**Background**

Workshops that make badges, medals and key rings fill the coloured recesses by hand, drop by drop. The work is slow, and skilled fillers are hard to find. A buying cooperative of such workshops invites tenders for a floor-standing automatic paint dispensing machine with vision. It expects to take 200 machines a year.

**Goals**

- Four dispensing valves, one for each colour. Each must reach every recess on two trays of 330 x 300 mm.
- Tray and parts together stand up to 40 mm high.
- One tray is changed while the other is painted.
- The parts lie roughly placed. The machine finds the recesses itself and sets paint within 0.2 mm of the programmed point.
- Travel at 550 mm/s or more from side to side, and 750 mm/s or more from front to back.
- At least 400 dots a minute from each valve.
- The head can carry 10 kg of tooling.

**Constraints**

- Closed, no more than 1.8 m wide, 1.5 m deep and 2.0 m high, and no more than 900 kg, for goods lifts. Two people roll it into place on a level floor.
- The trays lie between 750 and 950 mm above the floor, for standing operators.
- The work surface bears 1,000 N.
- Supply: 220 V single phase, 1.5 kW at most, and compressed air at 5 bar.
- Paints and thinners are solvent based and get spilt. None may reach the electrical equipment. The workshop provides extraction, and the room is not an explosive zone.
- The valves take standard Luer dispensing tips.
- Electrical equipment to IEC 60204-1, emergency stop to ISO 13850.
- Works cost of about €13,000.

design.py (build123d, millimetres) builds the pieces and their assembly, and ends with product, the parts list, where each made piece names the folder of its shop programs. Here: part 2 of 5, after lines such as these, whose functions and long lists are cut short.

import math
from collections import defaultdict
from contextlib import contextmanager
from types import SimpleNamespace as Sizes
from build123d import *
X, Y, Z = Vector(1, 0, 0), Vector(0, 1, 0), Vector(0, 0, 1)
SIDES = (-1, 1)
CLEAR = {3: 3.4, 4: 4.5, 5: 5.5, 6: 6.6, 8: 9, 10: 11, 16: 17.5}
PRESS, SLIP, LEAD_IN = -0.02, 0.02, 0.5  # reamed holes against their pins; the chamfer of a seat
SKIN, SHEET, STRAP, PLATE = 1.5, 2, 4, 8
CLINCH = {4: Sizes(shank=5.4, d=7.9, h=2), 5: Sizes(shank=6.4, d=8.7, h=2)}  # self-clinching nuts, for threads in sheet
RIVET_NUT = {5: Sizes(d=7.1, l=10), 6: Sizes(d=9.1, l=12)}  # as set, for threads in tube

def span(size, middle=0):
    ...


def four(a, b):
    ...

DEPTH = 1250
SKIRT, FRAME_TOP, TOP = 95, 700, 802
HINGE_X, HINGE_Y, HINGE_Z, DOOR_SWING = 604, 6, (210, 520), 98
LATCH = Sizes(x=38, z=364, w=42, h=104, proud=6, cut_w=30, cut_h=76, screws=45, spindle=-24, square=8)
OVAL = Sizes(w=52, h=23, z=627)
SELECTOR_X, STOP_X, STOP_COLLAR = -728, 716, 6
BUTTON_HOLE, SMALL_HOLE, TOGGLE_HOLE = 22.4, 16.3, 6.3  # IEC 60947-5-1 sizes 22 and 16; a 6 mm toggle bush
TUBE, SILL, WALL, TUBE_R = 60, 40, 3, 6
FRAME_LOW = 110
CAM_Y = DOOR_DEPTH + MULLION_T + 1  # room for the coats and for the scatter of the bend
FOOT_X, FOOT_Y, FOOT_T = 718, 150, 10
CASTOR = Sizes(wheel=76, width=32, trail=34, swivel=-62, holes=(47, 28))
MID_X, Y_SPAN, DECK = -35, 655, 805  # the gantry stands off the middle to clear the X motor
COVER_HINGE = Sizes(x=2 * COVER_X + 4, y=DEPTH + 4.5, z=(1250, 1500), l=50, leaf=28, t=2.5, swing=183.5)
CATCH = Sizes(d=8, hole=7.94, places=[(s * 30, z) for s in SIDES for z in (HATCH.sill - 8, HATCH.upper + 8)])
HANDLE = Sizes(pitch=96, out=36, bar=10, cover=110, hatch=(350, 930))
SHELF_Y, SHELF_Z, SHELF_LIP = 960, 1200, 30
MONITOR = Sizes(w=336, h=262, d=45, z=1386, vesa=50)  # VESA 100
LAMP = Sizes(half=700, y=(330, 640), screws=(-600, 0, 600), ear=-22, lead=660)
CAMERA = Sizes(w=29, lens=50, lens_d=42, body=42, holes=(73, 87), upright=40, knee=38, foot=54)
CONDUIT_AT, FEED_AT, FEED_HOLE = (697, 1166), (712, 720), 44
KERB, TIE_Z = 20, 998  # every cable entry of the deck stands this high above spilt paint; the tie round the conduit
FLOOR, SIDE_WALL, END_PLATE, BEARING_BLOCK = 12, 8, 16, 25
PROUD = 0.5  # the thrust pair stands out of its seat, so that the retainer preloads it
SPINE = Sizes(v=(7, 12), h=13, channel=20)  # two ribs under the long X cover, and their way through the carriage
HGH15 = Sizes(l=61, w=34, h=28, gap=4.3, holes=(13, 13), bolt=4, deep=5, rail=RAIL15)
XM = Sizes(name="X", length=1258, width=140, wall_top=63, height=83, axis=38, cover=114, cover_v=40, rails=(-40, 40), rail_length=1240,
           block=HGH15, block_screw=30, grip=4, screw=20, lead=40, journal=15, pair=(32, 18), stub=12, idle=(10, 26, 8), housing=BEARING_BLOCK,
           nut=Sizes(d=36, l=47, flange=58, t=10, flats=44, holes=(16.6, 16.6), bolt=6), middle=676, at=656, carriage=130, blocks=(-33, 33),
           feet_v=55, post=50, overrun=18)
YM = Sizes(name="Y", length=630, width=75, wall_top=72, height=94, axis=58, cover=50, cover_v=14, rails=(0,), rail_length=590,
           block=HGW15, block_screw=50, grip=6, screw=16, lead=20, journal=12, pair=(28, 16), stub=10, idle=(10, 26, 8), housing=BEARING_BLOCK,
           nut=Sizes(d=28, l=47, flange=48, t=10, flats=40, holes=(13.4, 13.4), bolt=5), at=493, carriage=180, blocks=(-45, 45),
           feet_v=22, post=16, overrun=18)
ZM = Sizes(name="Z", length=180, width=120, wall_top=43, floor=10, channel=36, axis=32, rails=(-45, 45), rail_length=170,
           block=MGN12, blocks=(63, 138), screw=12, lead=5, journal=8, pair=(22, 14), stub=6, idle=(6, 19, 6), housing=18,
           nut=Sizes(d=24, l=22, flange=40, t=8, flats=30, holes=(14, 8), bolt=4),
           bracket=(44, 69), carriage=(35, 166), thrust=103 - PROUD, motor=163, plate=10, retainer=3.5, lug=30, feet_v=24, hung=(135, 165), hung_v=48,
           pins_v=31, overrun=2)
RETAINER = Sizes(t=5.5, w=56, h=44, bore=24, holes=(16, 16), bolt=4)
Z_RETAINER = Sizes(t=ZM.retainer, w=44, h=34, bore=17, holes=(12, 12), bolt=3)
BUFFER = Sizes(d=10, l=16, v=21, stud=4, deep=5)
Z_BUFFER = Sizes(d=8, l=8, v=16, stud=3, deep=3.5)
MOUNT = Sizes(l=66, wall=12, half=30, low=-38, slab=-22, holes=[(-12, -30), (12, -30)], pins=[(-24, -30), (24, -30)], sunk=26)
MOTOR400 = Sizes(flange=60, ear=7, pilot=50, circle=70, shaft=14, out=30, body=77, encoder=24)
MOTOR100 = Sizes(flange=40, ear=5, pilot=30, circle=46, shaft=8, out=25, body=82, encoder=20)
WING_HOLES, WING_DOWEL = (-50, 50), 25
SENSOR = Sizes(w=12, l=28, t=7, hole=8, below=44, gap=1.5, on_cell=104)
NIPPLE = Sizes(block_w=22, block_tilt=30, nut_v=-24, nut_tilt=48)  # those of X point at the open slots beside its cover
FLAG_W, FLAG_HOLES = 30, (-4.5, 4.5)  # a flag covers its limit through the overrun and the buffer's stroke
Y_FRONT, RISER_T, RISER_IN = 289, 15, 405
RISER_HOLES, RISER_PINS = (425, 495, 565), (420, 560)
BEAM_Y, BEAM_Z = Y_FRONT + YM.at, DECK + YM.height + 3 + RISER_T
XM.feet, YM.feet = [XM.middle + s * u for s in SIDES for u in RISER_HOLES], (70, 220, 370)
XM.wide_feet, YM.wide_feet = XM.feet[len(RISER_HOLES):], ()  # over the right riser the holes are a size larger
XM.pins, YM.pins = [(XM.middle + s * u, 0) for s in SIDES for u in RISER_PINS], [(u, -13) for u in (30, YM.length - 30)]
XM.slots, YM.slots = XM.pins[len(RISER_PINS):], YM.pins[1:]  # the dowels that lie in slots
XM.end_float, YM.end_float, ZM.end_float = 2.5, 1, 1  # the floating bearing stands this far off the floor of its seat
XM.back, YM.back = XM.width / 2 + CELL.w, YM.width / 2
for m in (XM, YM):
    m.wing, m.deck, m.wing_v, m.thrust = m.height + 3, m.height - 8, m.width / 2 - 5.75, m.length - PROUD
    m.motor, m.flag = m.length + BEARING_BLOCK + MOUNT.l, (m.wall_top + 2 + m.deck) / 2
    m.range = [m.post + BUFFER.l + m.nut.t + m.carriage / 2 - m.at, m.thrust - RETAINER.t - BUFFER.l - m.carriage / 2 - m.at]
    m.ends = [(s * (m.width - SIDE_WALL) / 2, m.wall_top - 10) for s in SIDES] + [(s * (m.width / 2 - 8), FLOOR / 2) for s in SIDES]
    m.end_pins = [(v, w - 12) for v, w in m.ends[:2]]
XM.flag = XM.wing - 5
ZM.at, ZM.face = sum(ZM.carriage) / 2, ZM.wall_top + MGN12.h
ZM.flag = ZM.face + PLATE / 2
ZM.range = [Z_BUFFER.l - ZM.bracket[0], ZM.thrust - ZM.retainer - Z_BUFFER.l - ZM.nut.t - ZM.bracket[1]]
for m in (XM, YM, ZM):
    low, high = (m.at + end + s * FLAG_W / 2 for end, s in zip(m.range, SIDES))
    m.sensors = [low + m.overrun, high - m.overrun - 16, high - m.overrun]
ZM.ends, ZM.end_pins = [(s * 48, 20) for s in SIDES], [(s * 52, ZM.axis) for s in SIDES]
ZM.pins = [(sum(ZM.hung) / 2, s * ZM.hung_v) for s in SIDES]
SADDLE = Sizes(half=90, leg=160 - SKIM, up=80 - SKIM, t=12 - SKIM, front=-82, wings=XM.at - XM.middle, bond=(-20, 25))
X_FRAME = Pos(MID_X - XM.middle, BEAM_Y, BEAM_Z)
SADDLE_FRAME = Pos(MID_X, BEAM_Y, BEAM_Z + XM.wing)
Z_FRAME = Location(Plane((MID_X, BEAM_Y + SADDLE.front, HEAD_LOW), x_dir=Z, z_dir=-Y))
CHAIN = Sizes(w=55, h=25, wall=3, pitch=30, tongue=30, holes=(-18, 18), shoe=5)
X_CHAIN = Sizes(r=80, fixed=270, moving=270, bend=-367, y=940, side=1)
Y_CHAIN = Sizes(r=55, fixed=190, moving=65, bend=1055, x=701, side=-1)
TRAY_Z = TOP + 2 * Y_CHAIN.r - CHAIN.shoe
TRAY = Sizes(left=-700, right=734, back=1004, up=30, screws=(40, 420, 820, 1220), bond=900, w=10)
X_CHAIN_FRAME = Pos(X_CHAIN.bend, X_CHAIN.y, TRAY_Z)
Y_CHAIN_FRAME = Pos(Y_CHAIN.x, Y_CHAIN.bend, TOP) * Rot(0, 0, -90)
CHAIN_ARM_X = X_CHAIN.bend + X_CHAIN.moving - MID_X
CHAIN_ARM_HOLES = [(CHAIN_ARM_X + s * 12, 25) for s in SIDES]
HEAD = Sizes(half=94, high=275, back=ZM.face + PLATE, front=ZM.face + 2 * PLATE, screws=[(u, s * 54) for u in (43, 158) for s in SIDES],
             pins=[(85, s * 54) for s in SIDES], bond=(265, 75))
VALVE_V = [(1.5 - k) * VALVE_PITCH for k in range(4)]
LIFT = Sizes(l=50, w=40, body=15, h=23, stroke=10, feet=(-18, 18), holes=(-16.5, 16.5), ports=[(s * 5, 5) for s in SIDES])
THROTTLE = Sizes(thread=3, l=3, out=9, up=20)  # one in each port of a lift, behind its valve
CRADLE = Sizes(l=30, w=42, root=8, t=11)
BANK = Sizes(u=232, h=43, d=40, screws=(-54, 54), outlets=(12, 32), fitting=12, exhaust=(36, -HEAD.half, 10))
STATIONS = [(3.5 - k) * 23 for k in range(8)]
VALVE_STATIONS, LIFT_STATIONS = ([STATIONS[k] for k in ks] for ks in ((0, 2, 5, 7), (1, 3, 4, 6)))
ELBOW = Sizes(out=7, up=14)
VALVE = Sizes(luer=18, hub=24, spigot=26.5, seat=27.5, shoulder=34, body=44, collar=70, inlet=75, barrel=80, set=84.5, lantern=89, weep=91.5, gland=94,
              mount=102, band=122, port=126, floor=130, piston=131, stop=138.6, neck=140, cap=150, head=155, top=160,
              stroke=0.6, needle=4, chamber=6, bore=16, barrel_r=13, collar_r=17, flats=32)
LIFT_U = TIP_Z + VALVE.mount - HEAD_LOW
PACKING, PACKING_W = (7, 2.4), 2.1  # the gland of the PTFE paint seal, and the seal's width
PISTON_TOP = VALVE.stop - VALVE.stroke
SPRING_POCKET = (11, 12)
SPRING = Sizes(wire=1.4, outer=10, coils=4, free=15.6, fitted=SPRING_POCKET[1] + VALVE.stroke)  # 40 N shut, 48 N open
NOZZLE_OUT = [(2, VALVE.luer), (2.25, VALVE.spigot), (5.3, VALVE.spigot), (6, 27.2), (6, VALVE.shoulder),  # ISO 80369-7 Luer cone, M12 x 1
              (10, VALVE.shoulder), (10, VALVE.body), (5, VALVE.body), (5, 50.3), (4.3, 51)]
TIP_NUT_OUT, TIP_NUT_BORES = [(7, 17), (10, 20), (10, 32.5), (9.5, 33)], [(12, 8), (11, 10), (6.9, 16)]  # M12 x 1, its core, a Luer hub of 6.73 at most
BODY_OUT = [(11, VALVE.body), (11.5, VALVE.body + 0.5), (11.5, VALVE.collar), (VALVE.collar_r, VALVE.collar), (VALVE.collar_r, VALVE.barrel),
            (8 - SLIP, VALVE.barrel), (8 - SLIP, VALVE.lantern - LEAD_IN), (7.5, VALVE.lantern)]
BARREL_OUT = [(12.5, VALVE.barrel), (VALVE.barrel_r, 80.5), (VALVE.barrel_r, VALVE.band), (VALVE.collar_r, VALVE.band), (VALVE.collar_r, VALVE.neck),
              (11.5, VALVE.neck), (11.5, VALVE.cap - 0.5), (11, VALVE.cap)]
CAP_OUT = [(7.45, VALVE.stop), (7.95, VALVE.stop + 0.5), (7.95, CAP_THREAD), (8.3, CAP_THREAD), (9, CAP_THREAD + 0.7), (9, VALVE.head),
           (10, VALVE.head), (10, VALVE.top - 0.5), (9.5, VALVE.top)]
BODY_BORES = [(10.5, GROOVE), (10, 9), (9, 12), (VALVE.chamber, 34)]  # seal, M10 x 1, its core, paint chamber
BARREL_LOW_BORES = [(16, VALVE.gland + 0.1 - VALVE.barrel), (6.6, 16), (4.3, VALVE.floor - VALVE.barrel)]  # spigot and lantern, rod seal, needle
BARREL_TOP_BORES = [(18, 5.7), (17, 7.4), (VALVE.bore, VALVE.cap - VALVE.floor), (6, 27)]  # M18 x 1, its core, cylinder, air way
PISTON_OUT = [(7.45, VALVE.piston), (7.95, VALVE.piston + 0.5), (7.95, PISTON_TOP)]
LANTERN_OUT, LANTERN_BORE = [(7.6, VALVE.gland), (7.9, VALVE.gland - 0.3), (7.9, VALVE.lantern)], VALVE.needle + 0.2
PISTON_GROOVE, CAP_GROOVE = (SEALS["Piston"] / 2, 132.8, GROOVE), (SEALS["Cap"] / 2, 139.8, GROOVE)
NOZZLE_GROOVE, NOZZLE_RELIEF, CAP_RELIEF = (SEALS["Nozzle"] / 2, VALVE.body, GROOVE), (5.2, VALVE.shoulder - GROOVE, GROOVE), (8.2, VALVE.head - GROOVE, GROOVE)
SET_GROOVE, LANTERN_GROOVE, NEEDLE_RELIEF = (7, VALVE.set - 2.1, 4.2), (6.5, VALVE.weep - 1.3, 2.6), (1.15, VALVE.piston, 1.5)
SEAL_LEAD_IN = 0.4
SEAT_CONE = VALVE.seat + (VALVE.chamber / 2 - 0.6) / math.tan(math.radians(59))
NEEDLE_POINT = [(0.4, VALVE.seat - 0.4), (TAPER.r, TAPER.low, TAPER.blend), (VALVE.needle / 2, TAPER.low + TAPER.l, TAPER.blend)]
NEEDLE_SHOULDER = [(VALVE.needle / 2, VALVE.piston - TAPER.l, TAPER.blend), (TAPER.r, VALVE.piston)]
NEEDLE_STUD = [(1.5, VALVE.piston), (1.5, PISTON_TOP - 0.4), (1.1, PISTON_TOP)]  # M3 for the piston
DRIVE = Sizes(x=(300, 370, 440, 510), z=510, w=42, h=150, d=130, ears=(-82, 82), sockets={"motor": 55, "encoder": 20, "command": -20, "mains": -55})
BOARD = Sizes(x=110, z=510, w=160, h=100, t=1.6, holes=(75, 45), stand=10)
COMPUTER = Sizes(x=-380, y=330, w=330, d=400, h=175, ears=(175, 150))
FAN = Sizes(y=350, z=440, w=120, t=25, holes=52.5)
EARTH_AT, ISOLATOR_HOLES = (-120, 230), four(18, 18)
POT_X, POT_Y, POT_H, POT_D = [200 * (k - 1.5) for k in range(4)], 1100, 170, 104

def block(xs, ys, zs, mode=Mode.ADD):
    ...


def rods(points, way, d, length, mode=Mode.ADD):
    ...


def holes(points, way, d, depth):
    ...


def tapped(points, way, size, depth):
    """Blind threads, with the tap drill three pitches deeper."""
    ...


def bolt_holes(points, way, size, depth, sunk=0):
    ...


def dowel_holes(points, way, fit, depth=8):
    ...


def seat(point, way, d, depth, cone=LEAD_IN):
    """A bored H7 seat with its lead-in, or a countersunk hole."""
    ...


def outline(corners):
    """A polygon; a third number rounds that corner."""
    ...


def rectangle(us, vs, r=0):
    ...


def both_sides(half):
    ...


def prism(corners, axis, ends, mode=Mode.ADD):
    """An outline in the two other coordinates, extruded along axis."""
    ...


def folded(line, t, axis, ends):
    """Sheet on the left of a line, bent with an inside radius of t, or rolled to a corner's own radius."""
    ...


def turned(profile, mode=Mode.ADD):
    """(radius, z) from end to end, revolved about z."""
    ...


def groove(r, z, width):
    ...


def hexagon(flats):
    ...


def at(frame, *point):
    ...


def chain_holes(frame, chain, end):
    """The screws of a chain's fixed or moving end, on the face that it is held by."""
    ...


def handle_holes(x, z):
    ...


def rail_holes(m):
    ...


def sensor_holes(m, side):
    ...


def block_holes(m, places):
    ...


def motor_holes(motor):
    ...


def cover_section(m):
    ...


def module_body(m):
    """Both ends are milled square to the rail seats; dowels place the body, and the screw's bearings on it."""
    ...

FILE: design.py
def cover_holes(m):
    return [(u, s * m.cover_v) for u in (-END_PLATE / 2, m.length + BEARING_BLOCK / 2) for s in SIDES]


def module_cover(m):
    with BuildPart() as part:
        prism(cover_section(m), "x", (-END_PLATE, m.length + BEARING_BLOCK))
        bolt_holes([(u, v, 3) for u, v in cover_holes(m)], -Z, 4, 3)
    return part.part


def end_blank(m, us):
    """What both ends of a module share: the shouldered outline and the cover's threads."""
    v, neck, shoulder = m.width / 2, m.cover / 2 - 4, m.height - 9
    notch = [(SPINE.channel, m.height - 3), (SPINE.channel, m.wall_top, 9)] if m is XM else []
    prism(both_sides([(v, 0, 1), (v, shoulder, 4), (neck, shoulder), (neck, m.height - 3)] + notch), "x", us)
    tapped([(sum(us) / 2, s * m.cover_v, m.height - 3) for s in SIDES], -Z, 4, 9)


def idle_seat(m):
    _, d, width = m.idle
    seat((0, 0, m.axis), -X, d, width + m.end_float)
    dowel_holes([(0, v, w) for v, w in m.end_pins], -X, SLIP)


def end_plate(m):
    with BuildPart() as part:
        end_blank(m, (-END_PLATE, 0))
        idle_seat(m)
        bolt_holes([(0, v, w) for v, w in m.ends], -X, 4, END_PLATE)
        tapped([(0, BUFFER.v, m.axis)], -X, BUFFER.stud, 8)
    return part.part


def thrust_seat(m):
    d, width = m.pair
    seat((0, 0, m.axis), X, d, width - PROUD)
    holes([(0, 0, m.axis)], X, d - 4, m.housing)


def bearing_block(m):
    with BuildPart() as part:
        end_blank(m, (0, BEARING_BLOCK))
        thrust_seat(m)
        bolt_holes([(0, v, w) for v, w in m.ends], X, 4, BEARING_BLOCK)
        tapped([(0, v, m.axis + w) for v, w in four(*RETAINER.holes)], X, RETAINER.bolt, 12)
        holes([(0, v, m.axis + w) for v, w in MOUNT.holes], X, 5, BEARING_BLOCK)
        dowel_holes([(0, v, w) for v, w in m.end_pins], X, SLIP)
        dowel_holes([(0, v, m.axis + w) for v, w in MOUNT.pins], X, PRESS, BEARING_BLOCK)
    return part.part


def carriage(m):
    """It sits on the blocks, holds the ball nut, and reaches round the cover with two wings."""
    under, belly, slab = FLOOR + m.block.h, m.width / 2 - SIDE_WALL - 1.5, m.wall_top + 2
    keel = [(22, FLOOR + 2), (22, under)] if len(m.rails) == 2 else []
    wing = [(m.width / 2, slab), (m.width / 2, m.wing), (m.cover / 2 + 1, m.wing), (m.cover / 2 + 1, m.deck)]
    channel = [(SPINE.channel, m.deck), (SPINE.channel, m.wall_top)] if m is XM else []
    end = -m.carriage / 2
    with BuildPart() as part:
        prism(both_sides(keel + [(belly, under), (belly, slab)] + wing + channel), "x", span(m.carriage))
        holes([(end, 0, m.axis)], X, m.screw + 3, m.carriage)
        seat((end, 0, m.axis), X, m.nut.d, m.nut.l + 1)
        tapped([(end, v, m.axis + w) for v, w in four(*m.nut.holes)], X, m.nut.bolt, 13)
        bolt_holes([(u, v, m.deck) for u, v in block_holes(m, m.blocks)], -Z, m.block.bolt, m.deck - under, m.deck - under + m.grip - m.block_screw)
        tapped([(u, s * m.wing_v, m.wing) for u in WING_HOLES for s in SIDES], -Z, 5, 12)
        dowel_holes([(s * WING_DOWEL, s * m.wing_v, m.wing) for s in SIDES], -Z, PRESS)
        for s in SIDES:
            tapped([(u, s * m.width / 2, m.flag) for u in FLAG_HOLES], Y * -s, 3, 8)
    return part.part


def retainer(r, buffer):
    """It bears on the outer rings of the thrust pair alone, with its screws at 0.7 N m (M3: 0.3), and carries a buffer."""
    with BuildPart() as part:
        prism(rectangle(span(r.w), span(r.h), 3), "x", (-r.t, 0))
        holes([(0, 0, 0)], -X, r.bore, r.t)
        bolt_holes([(0, v, w) for v, w in four(*r.holes)], -X, r.bolt, r.t)
        holes([(0, buffer.v, 0)], -X, buffer.stud, r.t)
    return part.part


def make_x_body():
    return module_body(XM)


def make_y_body():
    return module_body(YM)


def make_x_cover():
    return module_cover(XM)


def make_y_cover():
    return module_cover(YM)


def make_x_end_plate():
    return end_plate(XM)


def make_y_end_plate():
    return end_plate(YM)


def make_x_bearing_block():
    return bearing_block(XM)


def make_y_bearing_block():
    return bearing_block(YM)


def make_x_carriage():
    return carriage(XM)


def make_y_carriage():
    return carriage(YM)


def make_retainer():
    return retainer(RETAINER, BUFFER)


def make_motor_mount():
    with BuildPart() as part:
        prism([(0, MOUNT.low), (0, MOUNT.half), (-MOUNT.wall, MOUNT.half), (-MOUNT.wall, MOUNT.slab), (-MOUNT.l, MOUNT.slab), (-MOUNT.l, MOUNT.low)],
              "y", span(2 * MOUNT.half))
        seat((0, 0, 0), -X, MOTOR400.pilot, MOUNT.wall)  # 60 mm servo flange: pilot 50, PCD 70
        holes([(0, v, w) for v, w in motor_holes(MOTOR400)], -X, 4, MOUNT.wall - 1)
        holes([(0, v, w) for v, w in motor_holes(MOTOR400)], -X, 3.3, MOUNT.wall + 2)
        bolt_holes([(0, v, w) for v, w in MOUNT.holes], -X, 5, MOUNT.l, MOUNT.sunk)
        dowel_holes([(-MOUNT.l, v, w) for v, w in MOUNT.pins], X, SLIP)
    return part.part


def make_riser():
    """Between a Y carriage and the beam, about the carriage's middle."""
    with BuildPart() as part:
        prism(rectangle((RISER_IN - Y_SPAN, YM.width / 2 + 2), span(XM.width), 3), "z", (0, RISER_T))
        bolt_holes([(s * YM.wing_v, u, RISER_T) for u in WING_HOLES for s in SIDES], -Z, 5, RISER_T, 8)
        dowel_holes([(-s * YM.wing_v, s * WING_DOWEL, 0) for s in SIDES], Z, SLIP, RISER_T)
        dowel_holes([(u - Y_SPAN, 0, 0) for u in RISER_PINS], Z, PRESS, RISER_T)
        holes([(u - Y_SPAN, s * XM.feet_v, 0) for u in RISER_HOLES for s in SIDES], Z, 5, RISER_T)
    return part.part


def make_flag():
    with BuildPart() as part:
        folded([(0, 3.6), (0, -7), (SENSOR.t + SENSOR.gap, -SENSOR.t - 8.5), (SENSOR.t + SENSOR.gap, -28)], SKIN, "x", span(FLAG_W))
        bolt_holes([(u, 0, 0) for u in FLAG_HOLES], Y, 3, SKIN)
    return part.part


def make_x_flag():
    low = XM.wall_top + SENSOR.t + SENSOR.gap - XM.flag
    with BuildPart() as part:
        folded([(0, 4.5), (0, low), (SENSOR.on_cell - SENSOR.hole - XM.width / 2, low)], SKIN, "x", span(FLAG_W))
        bolt_holes([(u, 0, 0) for u in FLAG_HOLES], Y, 3, SKIN)
    return part.part


def make_chain_tray():
    wall = BEAM_Y + XM.back
    with BuildPart() as part:
        folded([(wall, TRAY_Z + TRAY.up), (wall, TRAY_Z - SHEET), (TRAY.back, TRAY_Z - SHEET)], SHEET, "x", (TRAY.left, TRAY.right))
        bolt_holes([at(X_FRAME, u, XM.back, TRAY.w) for u in (*TRAY.screws, TRAY.bond)], Y, 4, SHEET)
        holes(chain_holes(X_CHAIN_FRAME, X_CHAIN, "fixed"), -Z, CLINCH[4].shank, SHEET)
        bolt_holes(chain_holes(Y_CHAIN_FRAME, Y_CHAIN, "moving"), -Z, 4, SHEET)
    return part.part


def make_chain_arm():
    ends = [p - SADDLE_FRAME.position for p in chain_holes(X_CHAIN_FRAME, X_CHAIN, "moving")]
    with BuildPart() as part:
        folded([(12, SADDLE.t), (48, SADDLE.t), (48, ends[0].Z), (ends[1].Y + 10, ends[0].Z)], STRAP, "x", span(44, CHAIN_ARM_X))
        bolt_holes([(x, y, SADDLE.t) for x, y in CHAIN_ARM_HOLES], Z, 4, STRAP)
        bolt_holes(ends, Z, 4, STRAP)
    return part.part


# ---------------------------------------------------------------- Z module and head

def saddle_bolts():
    return [at(Z_FRAME, u, s * ZM.hung_v, -SADDLE.t) - SADDLE_FRAME.position for u in ZM.hung for s in SIDES]


def make_saddle():
    y, t = SADDLE.front, SADDLE.t
    with BuildPart() as part:
        prism([(y, 0), (y + SADDLE.leg, 0), (y + SADDLE.leg, t), (y + t, t), (y + t, SADDLE.up), (y, SADDLE.up)], "x", span(2 * SADDLE.half))
        bolt_holes([(SADDLE.wings + u, s * XM.wing_v, 0) for u in WING_HOLES for s in SIDES], Z, 5, t)
        dowel_holes([(SADDLE.wings + s * WING_DOWEL, s * XM.wing_v, 0) for s in SIDES], Z, SLIP, t)
        dowel_holes([at(Z_FRAME, u, v, 0) - SADDLE_FRAME.position for u, v in ZM.pins], Y, SLIP, t)
        bolt_holes(saddle_bolts(), -Y, 6, t)
        holes([(x, y, 0) for x, y in (*CHAIN_ARM_HOLES, SADDLE.bond)], Z, 4, t)
    return part.part


def z_feet(v=ZM.feet_v):
    """The screws, or the dowels, of the bearing block and the motor plate."""
    return [(u, s * v) for u in (ZM.thrust + PROUD + ZM.housing / 2, ZM.motor - ZM.plate / 2) for s in SIDES]


def make_z_body():
    with BuildPart() as part:
        block((0, ZM.length), span(ZM.width), (0, ZM.wall_top))
        block((0, ZM.length), span(2 * ZM.channel), (ZM.floor, ZM.wall_top), Mode.SUBTRACT)
        tapped([(u, v, ZM.wall_top) for u in rail_holes(ZM) for v in ZM.rails], -Z, 3, 8)
        tapped([(u, s * ZM.hung_v, 0) for u in ZM.hung for s in SIDES], Z, 6, 15)
        bolt_holes([(u, v, 0) for u, v in z_feet()], Z, 4, ZM.floor, 5)
        tapped([(0, v, w) for v, w in ZM.ends], X, 4, 12)
        dowel_holes([(u, v, 0) for u, v in z_feet(ZM.pins_v)], Z, PRESS, ZM.floor)
        dowel_holes([(u, v, 0) for u, v in ZM.pins], Z, PRESS)
        dowel_holes([(0, v, w) for v, w in ZM.end_pins], X, PRESS)
        tapped(sensor_holes(ZM, -1), Y, 3, 7)
    return part.part


def make_z_end_plate():
    with BuildPart() as part:
        prism(rectangle(span(ZM.width), (0, ZM.axis + 16), 3), "x", (-ZM.plate, 0))
        idle_seat(ZM)
        bolt_holes([(0, v, w) for v, w in ZM.ends], -X, 4, ZM.plate)
        holes([(0, Z_BUFFER.v, ZM.axis)], -X, Z_BUFFER.stud, ZM.plate)
    return part.part


def z_upright(us):
    foot = ZM.channel - 0.5
    prism(both_sides([(foot, ZM.floor, 1), (foot, 24), (ZM.lug, 36, 8), (ZM.lug, ZM.face - 3, 1)]), "x", us)
    tapped([(sum(us) / 2, s * ZM.feet_v, ZM.floor) for s in SIDES], Z, 4, 8.5)
    dowel_holes([(sum(us) / 2, s * ZM.pins_v, ZM.floor) for s in SIDES], Z, SLIP)


def make_z_bearing_block():
    with BuildPart() as part:
        z_upright((0, ZM.housing))
        thrust_seat(ZM)
        tapped([(0, v, ZM.axis + w) for v, w in four(*Z_RETAINER.holes)], X, Z_RETAINER.bolt, 7.5)
    return part.part


def make_z_motor_plate():
    with BuildPart() as part:
        z_upright((-ZM.plate, 0))
        seat((0, 0, ZM.axis), -X, MOTOR100.pilot, ZM.plate)  # 40 mm servo flange: pilot 30, PCD 46
        holes([(0, v, ZM.axis + w) for v, w in motor_holes(MOTOR100)], -X, 4, ZM.plate)
    return part.part


def make_z_retainer():
    return retainer(Z_RETAINER, Z_BUFFER)


def bracket_bolts():
    return [(sum(ZM.bracket) / 2, s * ZM.feet_v) for s in SIDES]


def make_z_nut_bracket():
    face, length = ZM.bracket[1], ZM.bracket[1] - ZM.bracket[0]
    with BuildPart() as part:
        prism(rectangle(span(2 * ZM.lug), (ZM.floor + 4, ZM.face), 1), "x", ZM.bracket)
        seat((face, 0, ZM.axis), -X, ZM.nut.d, length)
        tapped([(face, v, ZM.axis + w) for v, w in four(*ZM.nut.holes)], -X, ZM.nut.bolt, 10)
        tapped([(u, v, ZM.face) for u, v in bracket_bolts()], -Z, 5, 12)
    return part.part


def make_z_carriage():
    with BuildPart() as part:
        prism(rectangle(ZM.carriage, span(ZM.width), 3), "z", (0, PLATE))
        bolt_holes([(u, v, PLATE) for u, v in block_holes(ZM, ZM.blocks)], -Z, 3, PLATE, 3)
        bolt_holes([(u, v, PLATE) for u, v in bracket_bolts()], -Z, 5, PLATE, 5.2)
        holes([(u, v, 0) for u, v in HEAD.screws], Z, 5, PLATE)
        dowel_holes([(u, v, 0) for u, v in HEAD.pins], Z, PRESS, PLATE)
        tapped([(ZM.at + u, -ZM.width / 2, PLATE / 2) for u in FLAG_HOLES], Y, 3, 8)
    return part.part


def make_head_plate():
    with BuildPart() as part:
        prism(rectangle((0, HEAD.high), span(2 * HEAD.half), 3), "z", (0, PLATE))
        for s in SIDES:  # narrower behind the outer nozzles
            prism([(-1, s * 78), (40, s * 78, 10), (58, s * (HEAD.half + 1)), (-1, s * (HEAD.half + 1))], "z", (0, PLATE), Mode.SUBTRACT)
        bolt_holes([(u, v, 0) for u, v in HEAD.screws], Z, 5, PLATE)
        dowel_holes([(u, v, 0) for u, v in HEAD.pins], Z, SLIP, PLATE)
        holes([(*HEAD.bond, 0)], Z, 4, PLATE)
        bolt_holes([(LIFT_U + u, v, 0) for u in LIFT.feet for v in VALVE_V] + [(BANK.u + BANK.h / 2, v, 0) for v in BANK.screws], Z, 4, PLATE, 4.5)
    return part.part


def make_cradle():
    """It lines the valve up on its lift."""
    with BuildPart() as part:
        block(span(CRADLE.l), span(CRADLE.w), (0, CRADLE.t))
        holes([(-CRADLE.l / 2, 0, CRADLE.root + VALVE.barrel_r + 0.1)], X, 2 * VALVE.barrel_r + 0.2, CRADLE.l)
        bolt_holes([(0, 0, 0)], Z, 5, CRADLE.t, 5.2)
        bolt_holes([(0, v, 0) for v in LIFT.holes], Z, 3, CRADLE.t)
    return part.part


def port(collar, z, side):
    """Two spanner flats on a collar, and an M5 port in one; the fitting's gasket seals on the flat."""
    flat = VALVE.flats / 2
    for s in SIDES:
        block((s * flat, s * VALVE.flats), span(VALVE.flats), collar, Mode.SUBTRACT)
    tapped([(side * flat, 0, z)], X * -side, 5, 6)
    holes([(side * flat, 0, z)], X * -side, 2.5, flat)


def spanner_hole(z):
    holes([(0, 10, z)], -Y, 2, 2.5)


def make_tip_nut():
    """Knurled. It holds the tip on the Luer cone, and stays 1 short of the nozzle's shoulder."""
    with BuildPart() as part:
        turned(TIP_NUT_OUT)
        for d, depth in TIP_NUT_BORES:
            holes([(0, 0, TIP_NUT_OUT[-1][1])], -Z, d, depth)
    return part.part


def make_nozzle():
    with BuildPart() as part:
        turned(NOZZLE_OUT)
        groove(*NOZZLE_GROOVE)
        groove(*NOZZLE_RELIEF)
        spanner_hole((VALVE.shoulder + VALVE.body) / 2)
        turned([(0.6, VALVE.luer), (0.6, VALVE.seat), (VALVE.chamber / 2, SEAT_CONE), (VALVE.chamber / 2, NOZZLE_OUT[-1][1])], Mode.SUBTRACT)
    return part.part


def make_valve_body():
    """Its plain spigot turns in the barrel until the port points the right way; a set screw in the groove then holds it."""
    low, top = (0, 0, VALVE.body), BODY_OUT[-1][1]
    with BuildPart() as part:
        turned(BODY_OUT)
        groove(*SET_GROOVE)
        for d, depth in BODY_BORES:
            holes([low], Z, d, depth)
        seat(low, Z, *BODY_BORES[0], SEAL_LEAD_IN)
        chamber, roof = BODY_BORES[-1][0] / 2, VALVE.body + BODY_BORES[-1][1]
        turned([(chamber, roof), (chamber - 1, roof + 0.6)], Mode.SUBTRACT)  # the drill's point
        holes([(0, 0, top)], -Z, VALVE.needle + 0.1, top - VALVE.body)
        seat((0, 0, top), -Z, *PACKING, SEAL_LEAD_IN)
        port((VALVE.collar, VALVE.barrel), VALVE.inlet, -1)
    return part.part


def make_lantern_ring():
    """It keeps the paint seal and the air seal in their glands, and leads what passes either to the barrel's weep hole."""
    with BuildPart() as part:
        turned(LANTERN_OUT[::-1])
        groove(*LANTERN_GROOVE)
        holes([(0, 0, VALVE.lantern)], Z, LANTERN_BORE, VALVE.gland - VALVE.lantern)
        holes([(0, 0, VALVE.weep)], X, 2, VALVE.barrel_r)
    return part.part


def make_valve_barrel():
    with BuildPart() as part:
        turned(BARREL_OUT)
        for d, depth in BARREL_LOW_BORES:
            holes([(0, 0, VALVE.barrel)], Z, d, depth)
        for d, depth in BARREL_TOP_BORES:
            holes([(0, 0, VALVE.cap)], -Z, d, depth)
        seat((0, 0, VALVE.barrel), Z, *BARREL_LOW_BORES[0], SEAL_LEAD_IN)
        seat((0, 0, VALVE.cap - BARREL_TOP_BORES[1][1]), -Z, VALVE.bore, 1, SEAL_LEAD_IN)
        port((VALVE.band, VALVE.neck), VALVE.port, 1)
        holes([(0, 0, VALVE.weep)], X, 2.5, VALVE.barrel_r)
        holes([(0, 0, VALVE.set)], -Y, 4, VALVE.barrel_r)
        tapped([(0, VALVE.barrel_r, VALVE.mount)], -Y, 5, 6.5)
    return part.part


def make_valve_cap():
    """The stroke screw: its nose stops the piston, a tenth of a turn is 0.1 of lift, from 0 to 1.2, and the lock ring keeps the setting."""
    with BuildPart() as part:
        turned(CAP_OUT)
        groove(*CAP_GROOVE)
        groove(*CAP_RELIEF)
        spanner_hole((VALVE.head + VALVE.top) / 2)
        holes([(0, 0, VALVE.stop)], Z, *SPRING_POCKET)
        holes([(0, 0, VALVE.stop)], Z, 5, VALVE.top - VALVE.stop)
    return part.part


def make_piston():
    """It is screwed down on the needle's shoulder, with threadlocker."""
    with BuildPart() as part:
        turned(PISTON_OUT)
        groove(*PISTON_GROOVE)
        holes([(0, 0, PISTON_TOP)], -Z, 3, PISTON_TOP - VALVE.piston)
    return part.part


def make_needle():
    """Whichever end goes in first, a blended taper opens the rod seal and the paint seal."""
    with BuildPart() as part:
        turned(NEEDLE_POINT + NEEDLE_SHOULDER + NEEDLE_STUD)
        groove(*NEEDLE_RELIEF)
    return part.part


def make_valve_spring():
    return ring(SPRING.outer - 2 * SPRING.wire, SPRING.outer, SPRING.fitted)


def make_io_board():
    with BuildPart() as part:
        block(span(BOARD.w), span(BOARD.h), (0, BOARD.t))
        holes([(x, y, 0) for x, y in four(*BOARD.holes)], Z, 3.2, BOARD.t)
    return part.part


# ---------------------------------------------------------------- bought parts

def ring(bore, d, length, way=Z):
    with BuildPart() as part:
        rods([(0, 0, 0)], way, d, length)
        holes([(0, 0, 0)], way, bore, length)
    return part.part


def cap_screw(d, length):
    head, key = {3: (5.5, 2.5), 4: (7, 3), 5: (8.5, 4), 6: (10, 5), 8: (13, 6), 10: (16, 8)}[d]
    with BuildPart() as part:
        turned([(d / 2, -length), (d / 2, 0), (head / 2, 0), (head / 2, d)])
        prism(hexagon(key), "z", (d / 2, d), Mode.SUBTRACT)
    return part.part


def button_screw(d, length):
    with BuildPart() as part:
        turned([(d / 2, -length), (d / 2, 0), (0.95 * d, 0), (0.9 * d, 0.2 * d), (0.45 * d, 0.55 * d)])
        prism(hexagon(0.6 * d), "z", (0.2 * d, d), Mode.SUBTRACT)
    return part.part


def set_screw(d, length):
    with BuildPart() as part:
        turned([(0.39 * d, -length), (d / 2, 0.12 * d - length), (d / 2, 0)])
        prism(hexagon(d / 2), "z", (-0.6 * d, 0), Mode.SUBTRACT)
    return part.part


def nut(d, flats, height):
    with BuildPart() as part:
        prism(hexagon(flats), "z", (0, height))
        holes([(0, 0, 0)], Z, d, height)
    return part.part


def dowel(d, length):
    with BuildPart() as part:
        turned([(d / 2 - 0.5, 0), (d / 2, 0.5), (d / 2, length - 0.5), (d / 2 - 0.5, length)])
    return part.part


def o_ring(bore, cord=1.5):
    with BuildPart() as part:
        Torus((bore + cord) / 2, cord / 2)
    return part.part

def make_needle_seal():
    """A U-cup about its heel, as fitted: its lips face the paint, and the spring that spreads them is left out"""
    rod, bore, lip = VALVE.needle / 2, PACKING[0] / 2, -PACKING_W
    with BuildPart() as part:
        revolve(Plane.XZ * outline([(rod + 0.1, 0), (rod - 0.03, lip), (rod + 0.35, lip), (rod + 0.45, -0.7),
                                    (bore - 0.45, -0.7), (bore - 0.35, lip), (bore + 0.03, lip), (bore - 0.1, 0)]), Axis.Z)
    return part.part


def diamond_pin(d, length):
    """Relieved toward its round partner, which lies along x."""
    with BuildPart() as part:
        add(dowel(d, length))
        for s in SIDES:
            prism([(s * 0.1 * d, -0.55 * d), (s * 0.4 * d, 0), (s * 0.1 * d, 0.55 * d), (s * d, 0.55 * d), (s * d, -0.55 * d)], "z", (length / 2, length), Mode.SUBTRACT)
    return part.part


def clinch_nut(size):
    c = CLINCH[size]
    with BuildPart() as part:
        turned([(c.shank / 2, -0.9), (c.shank / 2, 0), (c.d / 2, 0), (c.d / 2, c.h)])
        holes([(0, 0, -1)], Z, size, 4)
    return part.part


def rivet_nut(size):
    """As set: its head is flush, and its bulge lies behind the tube's wall."""
    r, length = RIVET_NUT[size].d / 2, RIVET_NUT[size].l
    with BuildPart() as part:
        turned([(r - 0.1, -length), (r - 0.1, -WALL - 1.2), (r + 0.8, -WALL - 1.2), (r + 0.8, -WALL), (r, -WALL), (r, -LEAD_IN), (r + LEAD_IN, 0)])
        holes([(0, 0, 0)], -Z, size, length)
        holes([(0, 0, 0)], -Z, size + 1, WALL + 1.5)
    return part.part


def weld_stud():
    with BuildPart() as part:
        turned([(6, 0), (6, 1), (2, 1), (2, 8)])
    return part.part


def rail_section(r, gap=0):
    v, waist = r.w / 2 + gap, 0.68 * r.h
    return both_sides([(v, 0), (v, waist - 1.2), (v - 1.2, waist), (v, waist + 1.2), (v, r.h + gap)])


def guide_rail(m):
    r = m.block.rail
    with BuildPart() as part:
        prism(rail_section(r), "x", span(m.rail_length, m.length / 2))
        holes([(u, 0, r.h) for u in rail_holes(m)], -Z, CLEAR[r.bolt], r.h)
        holes([(u, 0, r.h) for u in rail_holes(m)], -Z, r.head, r.sunk)
    return part.part


def guide_block(b):
    with BuildPart() as part:
        block(span(0.7 * b.l), span(b.w), (b.gap, b.h))
        block(span(b.l), span(min(b.w, 34) - 1), (b.gap, b.h - 1))  # return caps and wipers
        prism(rail_section(b.rail, 0.04), "x", span(b.l), Mode.SUBTRACT)
        holes([(u, v, b.h) for u, v in four(*b.holes)], -Z, b.bolt, b.deep)
        if b is HGH15:
            for s in SIDES:
                holes([(s * b.l / 2, 0, NIPPLE.block_w)], X * -s, 4, 5)
    return part.part


def lock_nut_length(m):
    return m.housing - m.pair[1] + 4


def ball_screw(m, motor):
    journal, _, width = m.idle
    with BuildPart() as part:
        rods([(-width, 0, 0)], X, journal + 0.006, width)  # k5
        rods([(0, 0, 0)], X, journal + 3, 1)
        rods([(1, 0, 0)], X, m.screw, m.thrust - 1)
        rods([(m.thrust, 0, 0)], X, m.journal, m.housing + 5)
        rods([(m.thrust, 0, 0)], X, m.stub, m.motor - motor.out - 1 - m.thrust)
    return part.part


def ball_nut(m):
    n = m.nut
    with BuildPart() as part:
        rods([(0, 0, 0)], -X, n.flange, n.t)
        block((-n.t, 0), span(n.flange), span(n.flats), Mode.INTERSECT)
        rods([(0, 0, 0)], X, n.d - 0.03, n.l)
        holes([(-n.t, 0, 0)], X, m.screw + 0.1, n.t + n.l)
        bolt_holes([(0, v, w) for v, w in four(*n.holes)], -X, n.bolt, n.t)
        if m is XM:
            holes([(-n.t, NIPPLE.nut_v, 0)], X, 4, 5)
    return part.part


def make_grease_nipple():
    with BuildPart() as part:
        rods([(0, 0, 0)], -X, 4, 4)
        block((0, 10), span(6), span(6))
        rods([(7, 0, 0)], Z, 3.5, 7)
        rods([(7, 0, 7)], Z, 4.5, 3)
    return part.part


def bearing_ring(bore, d, width, inner):
    split = bore + 0.32 * (d - bore)
    return ring(bore, split, width) if inner else ring(split + 0.1, d, width)


def lock_nut(m):
    with BuildPart() as part:
        rods([(0, 0, 0)], X, m.journal + 4, lock_nut_length(m))
        prism(hexagon(m.journal + 7), "x", (lock_nut_length(m) - 3.5, lock_nut_length(m)))
        holes([(0, 0, 0)], X, m.journal, lock_nut_length(m))
    return part.part


def coupling(m, motor):
    """Two clamping hubs, and a spacer between two disc packs, about the tip of the motor's shaft."""
    d, half, hub = (38, 22.5, 15) if motor is MOTOR400 else (20, 12, 8)
    with BuildPart() as part:
        rods([(-half, 0, 0)], X, d - 4, 2 * half)
        rods([(-half, 0, 0), (half - hub, 0, 0)], X, d, hub)
        rods([((hub - half) / 2, 0, 0)], X, d, half - hub)
        holes([(0, 0, 0)], -X, m.stub, half)
        holes([(0, 0, 0)], X, motor.shaft, half)
        holes([(hub - half, 0, 0)], X, motor.shaft + 2, 2 * (half - hub))
        holes([(s * (half - hub / 2), -0.32 * d, 3) for s in SIDES], Z, d / 6, d)
    return part.part


def motor_section(motor):
    a, b = motor.flange / 2, motor_holes(motor)[-1][0] - 4.5
    return both_sides([(b, -a), (b, -b, 3), (a, -b), (a, b), (b, b, 3), (b, a)])


def motor_case(motor):
    with BuildPart() as part:
        prism(rectangle(span(motor.flange), span(motor.flange), 3), "x", (0, motor.ear))
        prism(motor_section(motor), "x", (motor.ear, motor.body))
        rods([(0, 0, 0)], -X, motor.pilot - 0.03, 3)
        block((motor.body - 20, motor.body - 4), (0, motor.flange / 2 + 8), span(16))  # power socket
        holes([(-3, 0, 0)], X, motor.shaft + 0.1, motor.body - 3)
        holes([(12, 0, 0)], X, motor.flange / 2 + 1, motor.body - 28)
        bolt_holes([(0, v, w) for v, w in motor_holes(motor)], X, 4, motor.ear)
    return part.part


def motor_rotor(motor):
    with BuildPart() as part:
        rods([(-motor.out, 0, 0)], X, motor.shaft, motor.out + motor.body - 7)
        rods([(12.1, 0, 0)], X, motor.flange / 2, motor.body - 28.2)
    return part.part


def encoder(motor):
    with BuildPart() as part:
        prism(motor_section(motor), "x", (0, motor.encoder))
        chamfer(part.faces().sort_by(Axis.X)[-1].edges(), 1.5)
        block((3, 17), (0, motor.flange / 2 + 8), span(14))  # signal socket
    return part.part


def buffer(b):
    with BuildPart() as part:
        rods([(0, 0, 0)], Z, b.d, b.l)
        rods([(0, 0, 0)], -Z, b.stud, b.deep)
    return part.part


def stop_post(m):
    with BuildPart() as part:
        prism(hexagon(8), "z", (0, m.post))
        rods([(0, 0, 0)], -Z, 4, 6)
        holes([(0, 0, m.post)], -Z, 4, 8)
    return part.part


def make_sensor():
    with BuildPart() as part:
        block(span(SENSOR.w), (0, SENSOR.t), (-SENSOR.hole, SENSOR.l - SENSOR.hole))
        bolt_holes([(0, 0, 0)], Y, 3, SENSOR.t)
    return part.part


def energy_chain(chain):
    half, middle = CHAIN.h / 2, chain.r + CHAIN.h / 2

    def band(thick, width, mode):
        with BuildSketch(Plane.XZ, mode=Mode.PRIVATE) as side:
            for r, how in ((chain.r + thick, Mode.ADD), (chain.r - thick, Mode.SUBTRACT)):
                with Locations((0, middle)):
                    Circle(r, mode=how)
            Rectangle(2 * middle, 6 * middle, align=(Align.MIN, Align.CENTER), mode=Mode.SUBTRACT)
            for reach, z in ((chain.fixed, half), (chain.moving, half + 2 * chain.r)):
                with Locations((reach / 2, z)):
                    Rectangle(reach, 2 * thick)
        extrude(side.sketch, width / 2, both=True, mode=mode)

    count = round(math.pi * chain.r / CHAIN.pitch)
    joints = [Pos(0, 0, middle) * Rot(0, 180 * k / count, 0) * Pos(0, 0, -chain.r) for k in range(count + 1)]
    joints += [Pos(x, 0, z) for reach, z in ((chain.fixed, half), (chain.moving, half + 2 * chain.r)) for x in range(CHAIN.pitch, reach - 15, CHAIN.pitch)]
    with BuildPart() as part:
        band(half, CHAIN.w, Mode.ADD)
        band(half - CHAIN.wall, CHAIN.w - 2 * CHAIN.wall, Mode.SUBTRACT)
        with Locations(*joints):
            Box(14, CHAIN.w - 2 * CHAIN.wall, CHAIN.h + 4, mode=Mode.SUBTRACT)
            with Locations((0, 0, -half), (0, 0, half)):
                Box(3, CHAIN.w, 14, mode=Mode.SUBTRACT)
        block((chain.fixed, chain.fixed + CHAIN.tongue), span(CHAIN.w), (0, CHAIN.wall))
        bolt_holes(chain_holes(Location(), chain, "fixed"), Z, 4, CHAIN.wall)
    return part.part


def make_chain_end():
    """The moving end bracket, which straddles the last link."""
    with BuildPart() as part:
        block(span(24), span(CHAIN.w + 2 * CHAIN.wall), (0, CHAIN.shoe + CHAIN.h))
        block(span(24), span(CHAIN.w + 0.1), (CHAIN.shoe - 0.05, CHAIN.shoe + CHAIN.h), Mode.SUBTRACT)
        holes([(0, v, 0) for v in CHAIN.holes], Z, 4, CHAIN.shoe)
    return part.part


def lift_key(gap):
    return both_sides([(10 + gap, 8 - gap), (10 + gap, 12 + gap), (6 + gap, 12 + gap), (6 + gap, LIFT.body + 1)])


def lift_ports():
    return [(LIFT.l / 2, v, w) for v, w in LIFT.ports]


def make_lift_body():
    with BuildPart() as part:
        block(span(LIFT.l), span(LIFT.w), (0, LIFT.body))
        prism(lift_key(0.04), "x", (-12 - LIFT.stroke, 22), Mode.SUBTRACT)
        holes([(u, 0, 0) for u in LIFT.feet], Z, 4, 6.5)
        holes(lift_ports(), -X, THROTTLE.thread, THROTTLE.l + 1)
    return part.part


def make_lift_table():
    with BuildPart() as part:
        block(span(LIFT.l), span(LIFT.w), (LIFT.body + 0.5, LIFT.h))
        prism(lift_key(0), "x", (-12, 22))
        holes([(0, v, LIFT.h) for v in LIFT.holes], -Z, 3, 6.5)
    return part.part


def make_throttle():
    """It meters the air that leaves a lift. The needle's knob is on top, and the tube's socket swivels about the stem."""
    t = THROTTLE
    with BuildPart() as part:
        turned([(t.thread / 2, -t.l), (t.thread / 2, 0), (3.5, 0), (3.5, 14), (1.5, 14), (1.5, 20), (2.5, 20), (2.5, 25)])
        block((0, t.out), span(6), (3, 9))
        rods([(t.out, 0, 3)], Z, 8.5, t.up - 3)
    return part.part


def make_solenoid_bank():
    with BuildPart() as part:
        block((0, BANK.h), span(2 * HEAD.half), (0, BANK.d / 2))
        for v in STATIONS:
            block((0, BANK.h), span(19, v), (BANK.d / 2, BANK.d))
        rods([(0, v, w) for v in LIFT_STATIONS for w in BANK.outlets], -X, 9, 6)
        rods([(BANK.h, v, w) for v in VALVE_STATIONS for w in BANK.outlets], X, 9, BANK.fitting)
        rods([(BANK.h - 12, v, BANK.d) for v in STATIONS], Z, 7, 2)  # manual overrides
        holes([(BANK.h / 2, v, 0) for v in BANK.screws], Z, 4, 8)
        holes([BANK.exhaust], Y, 10, 8)
    return part.part


def make_silencer():
    with BuildPart() as part:
        turned([(5, -6), (5, 0), (7, 0), (7, 6), (3.5, 6), (3.5, 42), (6.5, 42), (6.5, 50), (4, 76)])
    return part.part


def make_straight_fitting():
    with BuildPart() as part:
        turned([(2.5, -4), (2.5, 0), (4.5, 0), (4.5, 12)])
        holes([(0, 0, -4)], Z, 2.5, 16)
    return part.part


def make_elbow_fitting():
    with BuildPart() as part:
        rods([(0, 0, 0)], -X, 5, 4)
        block((0, ELBOW.out + 4), span(8), span(8))
        rods([(ELBOW.out, 0, 0)], Z, 7.5, ELBOW.up)
        holes([(-4, 0, 0)], X, 2.5, ELBOW.out + 5.5)
        holes([(ELBOW.out, 0, 0)], Z, 2.2, ELBOW.up)
    return part.part


def make_dispensing_tip():
    with BuildPart() as part:
        turned([(0.45, 0), (0.45, 6.4), (1.5, 6.4), (2.8, 14), (3.1, VALVE.hub - 1), (3.9, VALVE.hub - 1), (3.9, VALVE.hub)])
        turned([(0.3, 0), (0.3, 12), (1.8, 15), (2, VALVE.luer), (2.17, VALVE.hub)], Mode.SUBTRACT)
    return part.part


def make_foot():
    with BuildPart() as part:
        turned([(52, 0), (52, 12, 4), (30, 24), (14, 28), (8, 28), (8, 140)])
        prism(hexagon(24), "z", (28, 40))
    return part.part


def make_castor_fork():
    top, axle, cheek = FRAME_LOW - FOOT_T, CASTOR.wheel / 2, CASTOR.width / 2 + 0.5
    with BuildPart() as fork:
        for s in SIDES:
            prism([(-22, top - 16), (CASTOR.trail - 10, axle - 9, 5), (CASTOR.trail + 12, axle - 9, 5), (22, top - 16)], "y", (s * cheek, s * (cheek + 3)))
        rods([(CASTOR.trail, -cheek - 6, axle)], Y, 10, 2 * cheek + 12)
    with BuildPart() as part:
        prism(rectangle(span(114), span(76), 8), "z", (top - 5, top))
        rods([(0, 0, top - 17)], Z, 62, 12)
        add(fork.part, rotation=(0, 0, CASTOR.swivel))
        bolt_holes([(x, y, top) for x, y in four(*CASTOR.holes)], -Z, 8, 5)
    return part.part


def make_castor_wheel():
    r, w = CASTOR.wheel / 2, CASTOR.width / 2
    with BuildPart() as part:
        turned([(12, -w), (14, 4 - w), (r - 12, 4 - w), (r - 10, -w), (r, -w, 6), (r, w, 6), (r - 10, w), (r - 12, w - 4), (14, w - 4), (12, w)])
        holes([(0, 0, -w)], Z, 10.1, 2 * w)
    return part.part


def make_hinge_hook():
    """The fixed leaf, about its pin; it reaches round the door's flange."""
    face = SKIN - HINGE_Y
    with BuildPart() as part:
        prism([(0, 2.5), (-18, 2.5), (-18, 18), (12, 18), (12, face), (32, face), (32, 0), (18, 0), (18, 24, 4), (-24, 24, 4), (-24, -2.5), (0, -2.5)], "z", span(12))
        rods([(0, 0, -6)], Z, 8, 12)
        holes([(0, 0, -6)], Z, 5.1, 12)
    return part.part


def make_hinge_leaf():
    face = SKIN - HINGE_Y
    with BuildPart() as part:
        block((-30, -8), (face, -3), span(36))
        for s in SIDES:
            block((-30, 0), (face, 0), (s * 6.1, s * 18))
            rods([(0, 0, s * 6.1)], Z * s, 8, 11.9)
        rods([(0, 0, -18)], Z, 5, 36)
    return part.part


def make_cover_hinge_plate():
    """The fixed leaf, about its pin."""
    h, face = COVER_HINGE, DEPTH - COVER_HINGE.y
    with BuildPart() as part:
        block((5, h.leaf), (face, face + h.t), span(h.l))
        for s in SIDES:
            block((0, 5), (face, face + h.t), (s * 12.1, s * h.l / 2))
            rods([(0, 0, s * 12.1)], Z * s, 8, h.l / 2 - 12.1)
        rods([(0, 0, -h.l / 2)], Z, 5, h.l)
    return part.part


def make_cover_hinge_leaf():
    h, face = COVER_HINGE, DEPTH + SHEET - COVER_HINGE.y
    with BuildPart() as part:
        block((-h.leaf, -5), (face, face + h.t), span(h.l))
        block((-5, 0), (face, face + h.t), span(24))
        rods([(0, 0, -12)], Z, 8, 24)
        holes([(0, 0, -12)], Z, 5.1, 24)
    return part.part


def make_magnetic_catch():
    with BuildPart() as part:
        turned([(CATCH.d / 2 + 1.5, -SHEET - 5), (CATCH.d / 2 + 1.5, -SHEET), (CATCH.d / 2, -SHEET), (CATCH.d / 2, 0)])
    return part.part


def make_bow_handle():
    h = HANDLE
    with BuildPart() as part:
        for grow, mode in ((h.bar, Mode.ADD), (0, Mode.SUBTRACT)):
            half = (h.pitch - h.bar) / 2 + grow
            prism(both_sides([(half, 0), (half, h.out - h.bar + grow, 4 + grow)]), "z", span(h.bar), mode)
        holes(handle_holes(0, 0), Y, 4, 12)
    return part.part


def make_latch_housing():
    with BuildPart() as part:
        prism(rectangle(span(LATCH.w), span(LATCH.h), 6), "y", (-LATCH.proud, 0))
        chamfer(part.faces().sort_by(Axis.Y)[0].edges(), 2)
        prism(rectangle(span(LATCH.cut_w), span(LATCH.cut_h), 2), "y", (0, 18))
        prism(rectangle(span(26), span(80), 3), "y", (-LATCH.proud, -2), Mode.SUBTRACT)
        prism(rectangle(span(22), (-12, 38), 2), "y", (-LATCH.proud, -2))  # the flush handle
        holes([(0, -2, LATCH.spindle)], Y, 12.1, 20)
        for xs, zs in (((-6, -2), (8, 12)), ((8, 12), (-6, -2))):  # the stops of the quarter turn
            block(xs, (18, 22), [LATCH.spindle + z for z in zs])
        holes([(0, 0, s * LATCH.screws) for s in SIDES], -Y, 3, 5.3)
    return part.part


def make_latch_spindle():
    with BuildPart() as part:
        rods([(0, -LATCH.proud, 0)], Y, 19, LATCH.proud - 2)
        rods([(0, -2, 0)], Y, 12, 22)
        rods([(0, 18, 0)], Y, 15, CAM_Y - 18)
        block(span(4), (18.5, 22), (0, 12))
        block(span(LATCH.square), (CAM_Y, CAM_Y + STRAP - 0.5), span(LATCH.square))  # the screw clamps the cam, not the square
        block(span(2), (-LATCH.proud, -3), span(11), Mode.SUBTRACT)  # key slot
        holes([(0, CAM_Y + STRAP, 0)], -Y, 5, 12)
    return part.part


def make_usb_socket():
    """It snaps into the oval opening; its two ports lie at the bottom of the recess"""
    with BuildPart() as part:
        for grow, y, depth in ((6, 0, 2), (0, 16, 16), (1.2, SKIN + 2, 2)):
            with BuildSketch(Plane.XZ.offset(-y)):
                SlotOverall(OVAL.w + grow, OVAL.h + grow)
            extrude(amount=depth)
        with BuildSketch(Plane.XZ.offset(2)):
            SlotOverall(OVAL.w - 4, OVAL.h - 4)
        extrude(amount=-7, mode=Mode.SUBTRACT)
        for s in SIDES:
            block(span(12.5, s * 10), (5, 14), span(5.1), Mode.SUBTRACT)  # USB type A
    return part.part


def grommet(high):
    r = FEED_HOLE / 2
    with BuildPart() as part:
        turned([(r - 0.5, -SHEET - 2), (r + 0.6, -SHEET), (r, -SHEET), (r, 0), (r + 3, 0), (r + 2, high)])
        holes([(0, 0, -5)], Z, FEED_HOLE - 4, high + 5)
    return part.part


def make_conduit():
    """Corrugated, with a snap-in collar that stands above the shelf, and a spigot for the deck's cable entry."""
    r, length = FEED_HOLE / 2, SHELF_Z + SHEET - TOP
    ribs = [(15.5 - 1.5 * (k % 2), -length + KERB + 8 + 6 * k) for k in range(int(length - 40) // 6)]
    with BuildPart() as part:
        turned([(r - 2, -length), (r - 2, -length + KERB + 2), *ribs, (r - 0.5, -8), (r + 0.5, -SHEET), (r, -SHEET), (r, 0), (r + 3, 0), (r + 3, 3), (r, 3), (r, KERB)])
        rods([(0, 0, TIE_Z - TOP - length - 3)], Z, 31, 6)
        turned([(13, -length), (13, -16), (r - 2, -7), (r - 2, KERB)], Mode.SUBTRACT)
    return part.part


def operator_body(size=22):
    turned([(size / 2 - 1, -42), (size / 2 - 1, -14), (size / 2, -14), (size / 2, 0)])


def make_button():
    with BuildPart() as part:
        operator_body(16)
        turned([(10.5, 0), (10.5, 6), (9.5, 7), (9.5, 12, 2)])
    return part.part


def make_selector():
    with BuildPart() as part:
        operator_body()
        turned([(13, 0), (13, 5), (10, 8)])
        prism([(-13, 5), (13, 5), (11, 30, 3), (-11, 30, 3)], "x", span(9))
    return part.part


def make_stop_button():
    with BuildPart() as part:
        operator_body()
        turned([(13, 0), (13, 4), (10, 4), (10, 14), (19, 16), (19, 30, 6)])
    return part.part


def make_stop_collar():
    with BuildPart() as part:
        turned([(25, 0), (25, 2), (20, STOP_COLLAR)])
        holes([(0, 0, 0)], Z, BUTTON_HOLE, STOP_COLLAR)
    return part.part


def make_toggle():
    """The bush comes up through the console; z = 0 is the sheet's underside."""
    with BuildPart() as part:
        block(span(13), span(12), (-14, 0))
        turned([(3, 0), (3, 9), (1.4, 9), (2.4, 26, 1.5)])
    return part.part


def make_gland():
    with BuildPart() as part:
        prism(hexagon(19), "z", (0, 3.5))
        turned([(8, -8), (8, 0), (7.6, 0), (7.6, 5.5), (10.6, 5.5), (10.6, 19), (7.6, 25)])
        holes([(0, 0, -8)], Z, 9, 33)
    return part.part


def make_isolator():
    """Behind the panel; four M4 on a 36 mm square."""
    with BuildPart() as part:
        prism(rectangle(span(46), span(46), 3), "z", (-50, 0))
        block(span(6), span(6), (0, 14))
        holes([(x, y, 0) for x, y in ISOLATOR_HOLES], -Z, 4, 10)
    return part.part


def make_isolator_handle():
    with BuildPart() as part:
        prism(rectangle(span(48), span(48), 4), "z", (0, 6))
        rods([(0, 0, 6)], Z, 38, 10)
        prism([(-19, 16), (19, 16), (17, 32, 3), (-17, 32, 3)], "x", span(10))
        block(span(6.1), span(6.1), (0, 14), Mode.SUBTRACT)
        bolt_holes([(x, y, 0) for x, y in ISOLATOR_HOLES], Z, 4, 6)
    return part.part


def make_air_branch():
    """One tube in, through the panel, and two out."""
    with BuildPart() as part:
        rods([(0, 0, 0)], Z, 16, 14)
        prism(hexagon(19), "z", (-5, 0))
        prism(rectangle(span(26), span(13), 6), "z", (-30, -5))
        holes([(0, 0, 14)], -Z, 6.1, 14)
        holes([(s * 6.5, 0, -30) for s in SIDES], Z, 6.1, 14)
    return part.part


def make_monitor():
    with BuildPart() as part:
        prism(rectangle(span(MONITOR.w), span(MONITOR.h), 4), "y", (-MONITOR.d, -14))
        prism(rectangle(span(200), span(160), 10), "y", (-14, 0))
        block(span(MONITOR.w - 16), (-MONITOR.d, 2 - MONITOR.d), span(MONITOR.h - 18, 1), Mode.SUBTRACT)
        block((MONITOR.w / 2 - 1, MONITOR.w / 2 + 6), (4 - MONITOR.d, -18), (4 - MONITOR.h / 2, -58))  # menu keys
        holes([(x, 0, z) for x, z in four(MONITOR.vesa, MONITOR.vesa)], -Y, 4, 10)
    return part.part


def make_lamp():
    with BuildPart() as part:
        prism([(-12, 0), (-12, -28, 11), (12, -28, 11), (12, 0)], "x", span(2 * LAMP.half))
        for s in SIDES:
            prism([(-14, 0), (-14, -31, 12), (14, -31, 12), (14, 0)], "x", span(16, s * LAMP.half))
        for x in LAMP.screws:
            block(span(20, x), (LAMP.ear - 8, 0), (-2, 0))
        bolt_holes([(x, LAMP.ear, 0) for x in LAMP.screws], -Z, 4, 2)
    return part.part


def make_camera():
    with BuildPart() as part:
        block(span(CAMERA.w), span(CAMERA.w), (CAMERA.lens, CAMERA.lens + CAMERA.body))
        turned([(CAMERA.lens_d / 2, 0), (CAMERA.lens_d / 2, CAMERA.lens - 4), (12.7, CAMERA.lens - 4), (12.7, CAMERA.lens)])  # C-mount
        holes([(0, CAMERA.w / 2, z) for z in CAMERA.holes], -Y, 3, 5.5)
    return part.part


def make_paint_pot():
    with BuildPart() as part:
        turned([(POT_D / 2, 0, 6), (POT_D / 2, POT_H - 18), (60, POT_H - 18), (60, POT_H)])
        block(span(30), (10, 40), (POT_H, POT_H + 56))  # regulator, with its gauge
        rods([(0, 40, POT_H + 30)], Y, 30, 14)
        rods([(0, -25, POT_H)], Z, 12, 16)  # outlet cock
    return part.part


def make_air_set():
    with BuildPart() as part:
        block(span(50), (0, 52), span(40))
        rods([(0, 28, 20)], Z, 32, 50)
        rods([(0, 28, -20)], -Z, 38, 85)
        rods([(0, 52, 0)], Y, 38, 10)
        rods([(-25, 28, 0)], -X, 26, 40)  # shut-off valve
        holes([(s * 17, 0, 0) for s in SIDES], Y, 4, 10)
    return part.part


def make_fan():
    with BuildPart() as part:
        prism(rectangle(span(FAN.w), span(FAN.w), 6), "z", (0, FAN.t))
        holes([(0, 0, 0)], Z, FAN.w - 6, FAN.t)
        rods([(0, 0, 3)], Z, 44, 22)
        with Locations((0, 0, 23.5)), PolarLocations(40, 4):
            Box(38, 5, 3)
        with Locations((0, 0, 12)), PolarLocations(37, 7):
            Box(34, 22, 1.5, rotation=(35, 0, 0))
        holes([(x, y, 0) for x, y in four(FAN.holes, FAN.holes)], Z, 4, FAN.t)
    return part.part


def make_computer():
    with BuildPart() as part:
        block(span(COMPUTER.w), span(COMPUTER.d), (0, COMPUTER.h))
        block(span(COMPUTER.w + 40), span(COMPUTER.d - 60), (0, 2))
        with Locations(Plane.XZ.offset(COMPUTER.d / 2)), Locations((-60, COMPUTER.h / 2)), GridLocations(14, 1, 12, 1):
            Box(6, 120, 6, mode=Mode.SUBTRACT)
        bolt_holes([(x, y, 0) for x, y in four(*COMPUTER.ears)], Z, 4, 2)
    return part.part


def make_servo_drive():
    with BuildPart() as part:
        block(span(DRIVE.w), (-DRIVE.d, 0), span(DRIVE.h))
        block(span(DRIVE.w), (-3, 0), span(DRIVE.h + 28))
        for z in DRIVE.sockets.values():
            block(span(16), (-DRIVE.d - 8, -DRIVE.d), span(22, z))
        bolt_holes([(0, 0, z) for z in DRIVE.ears], -Y, 4, 3)
    return part.part
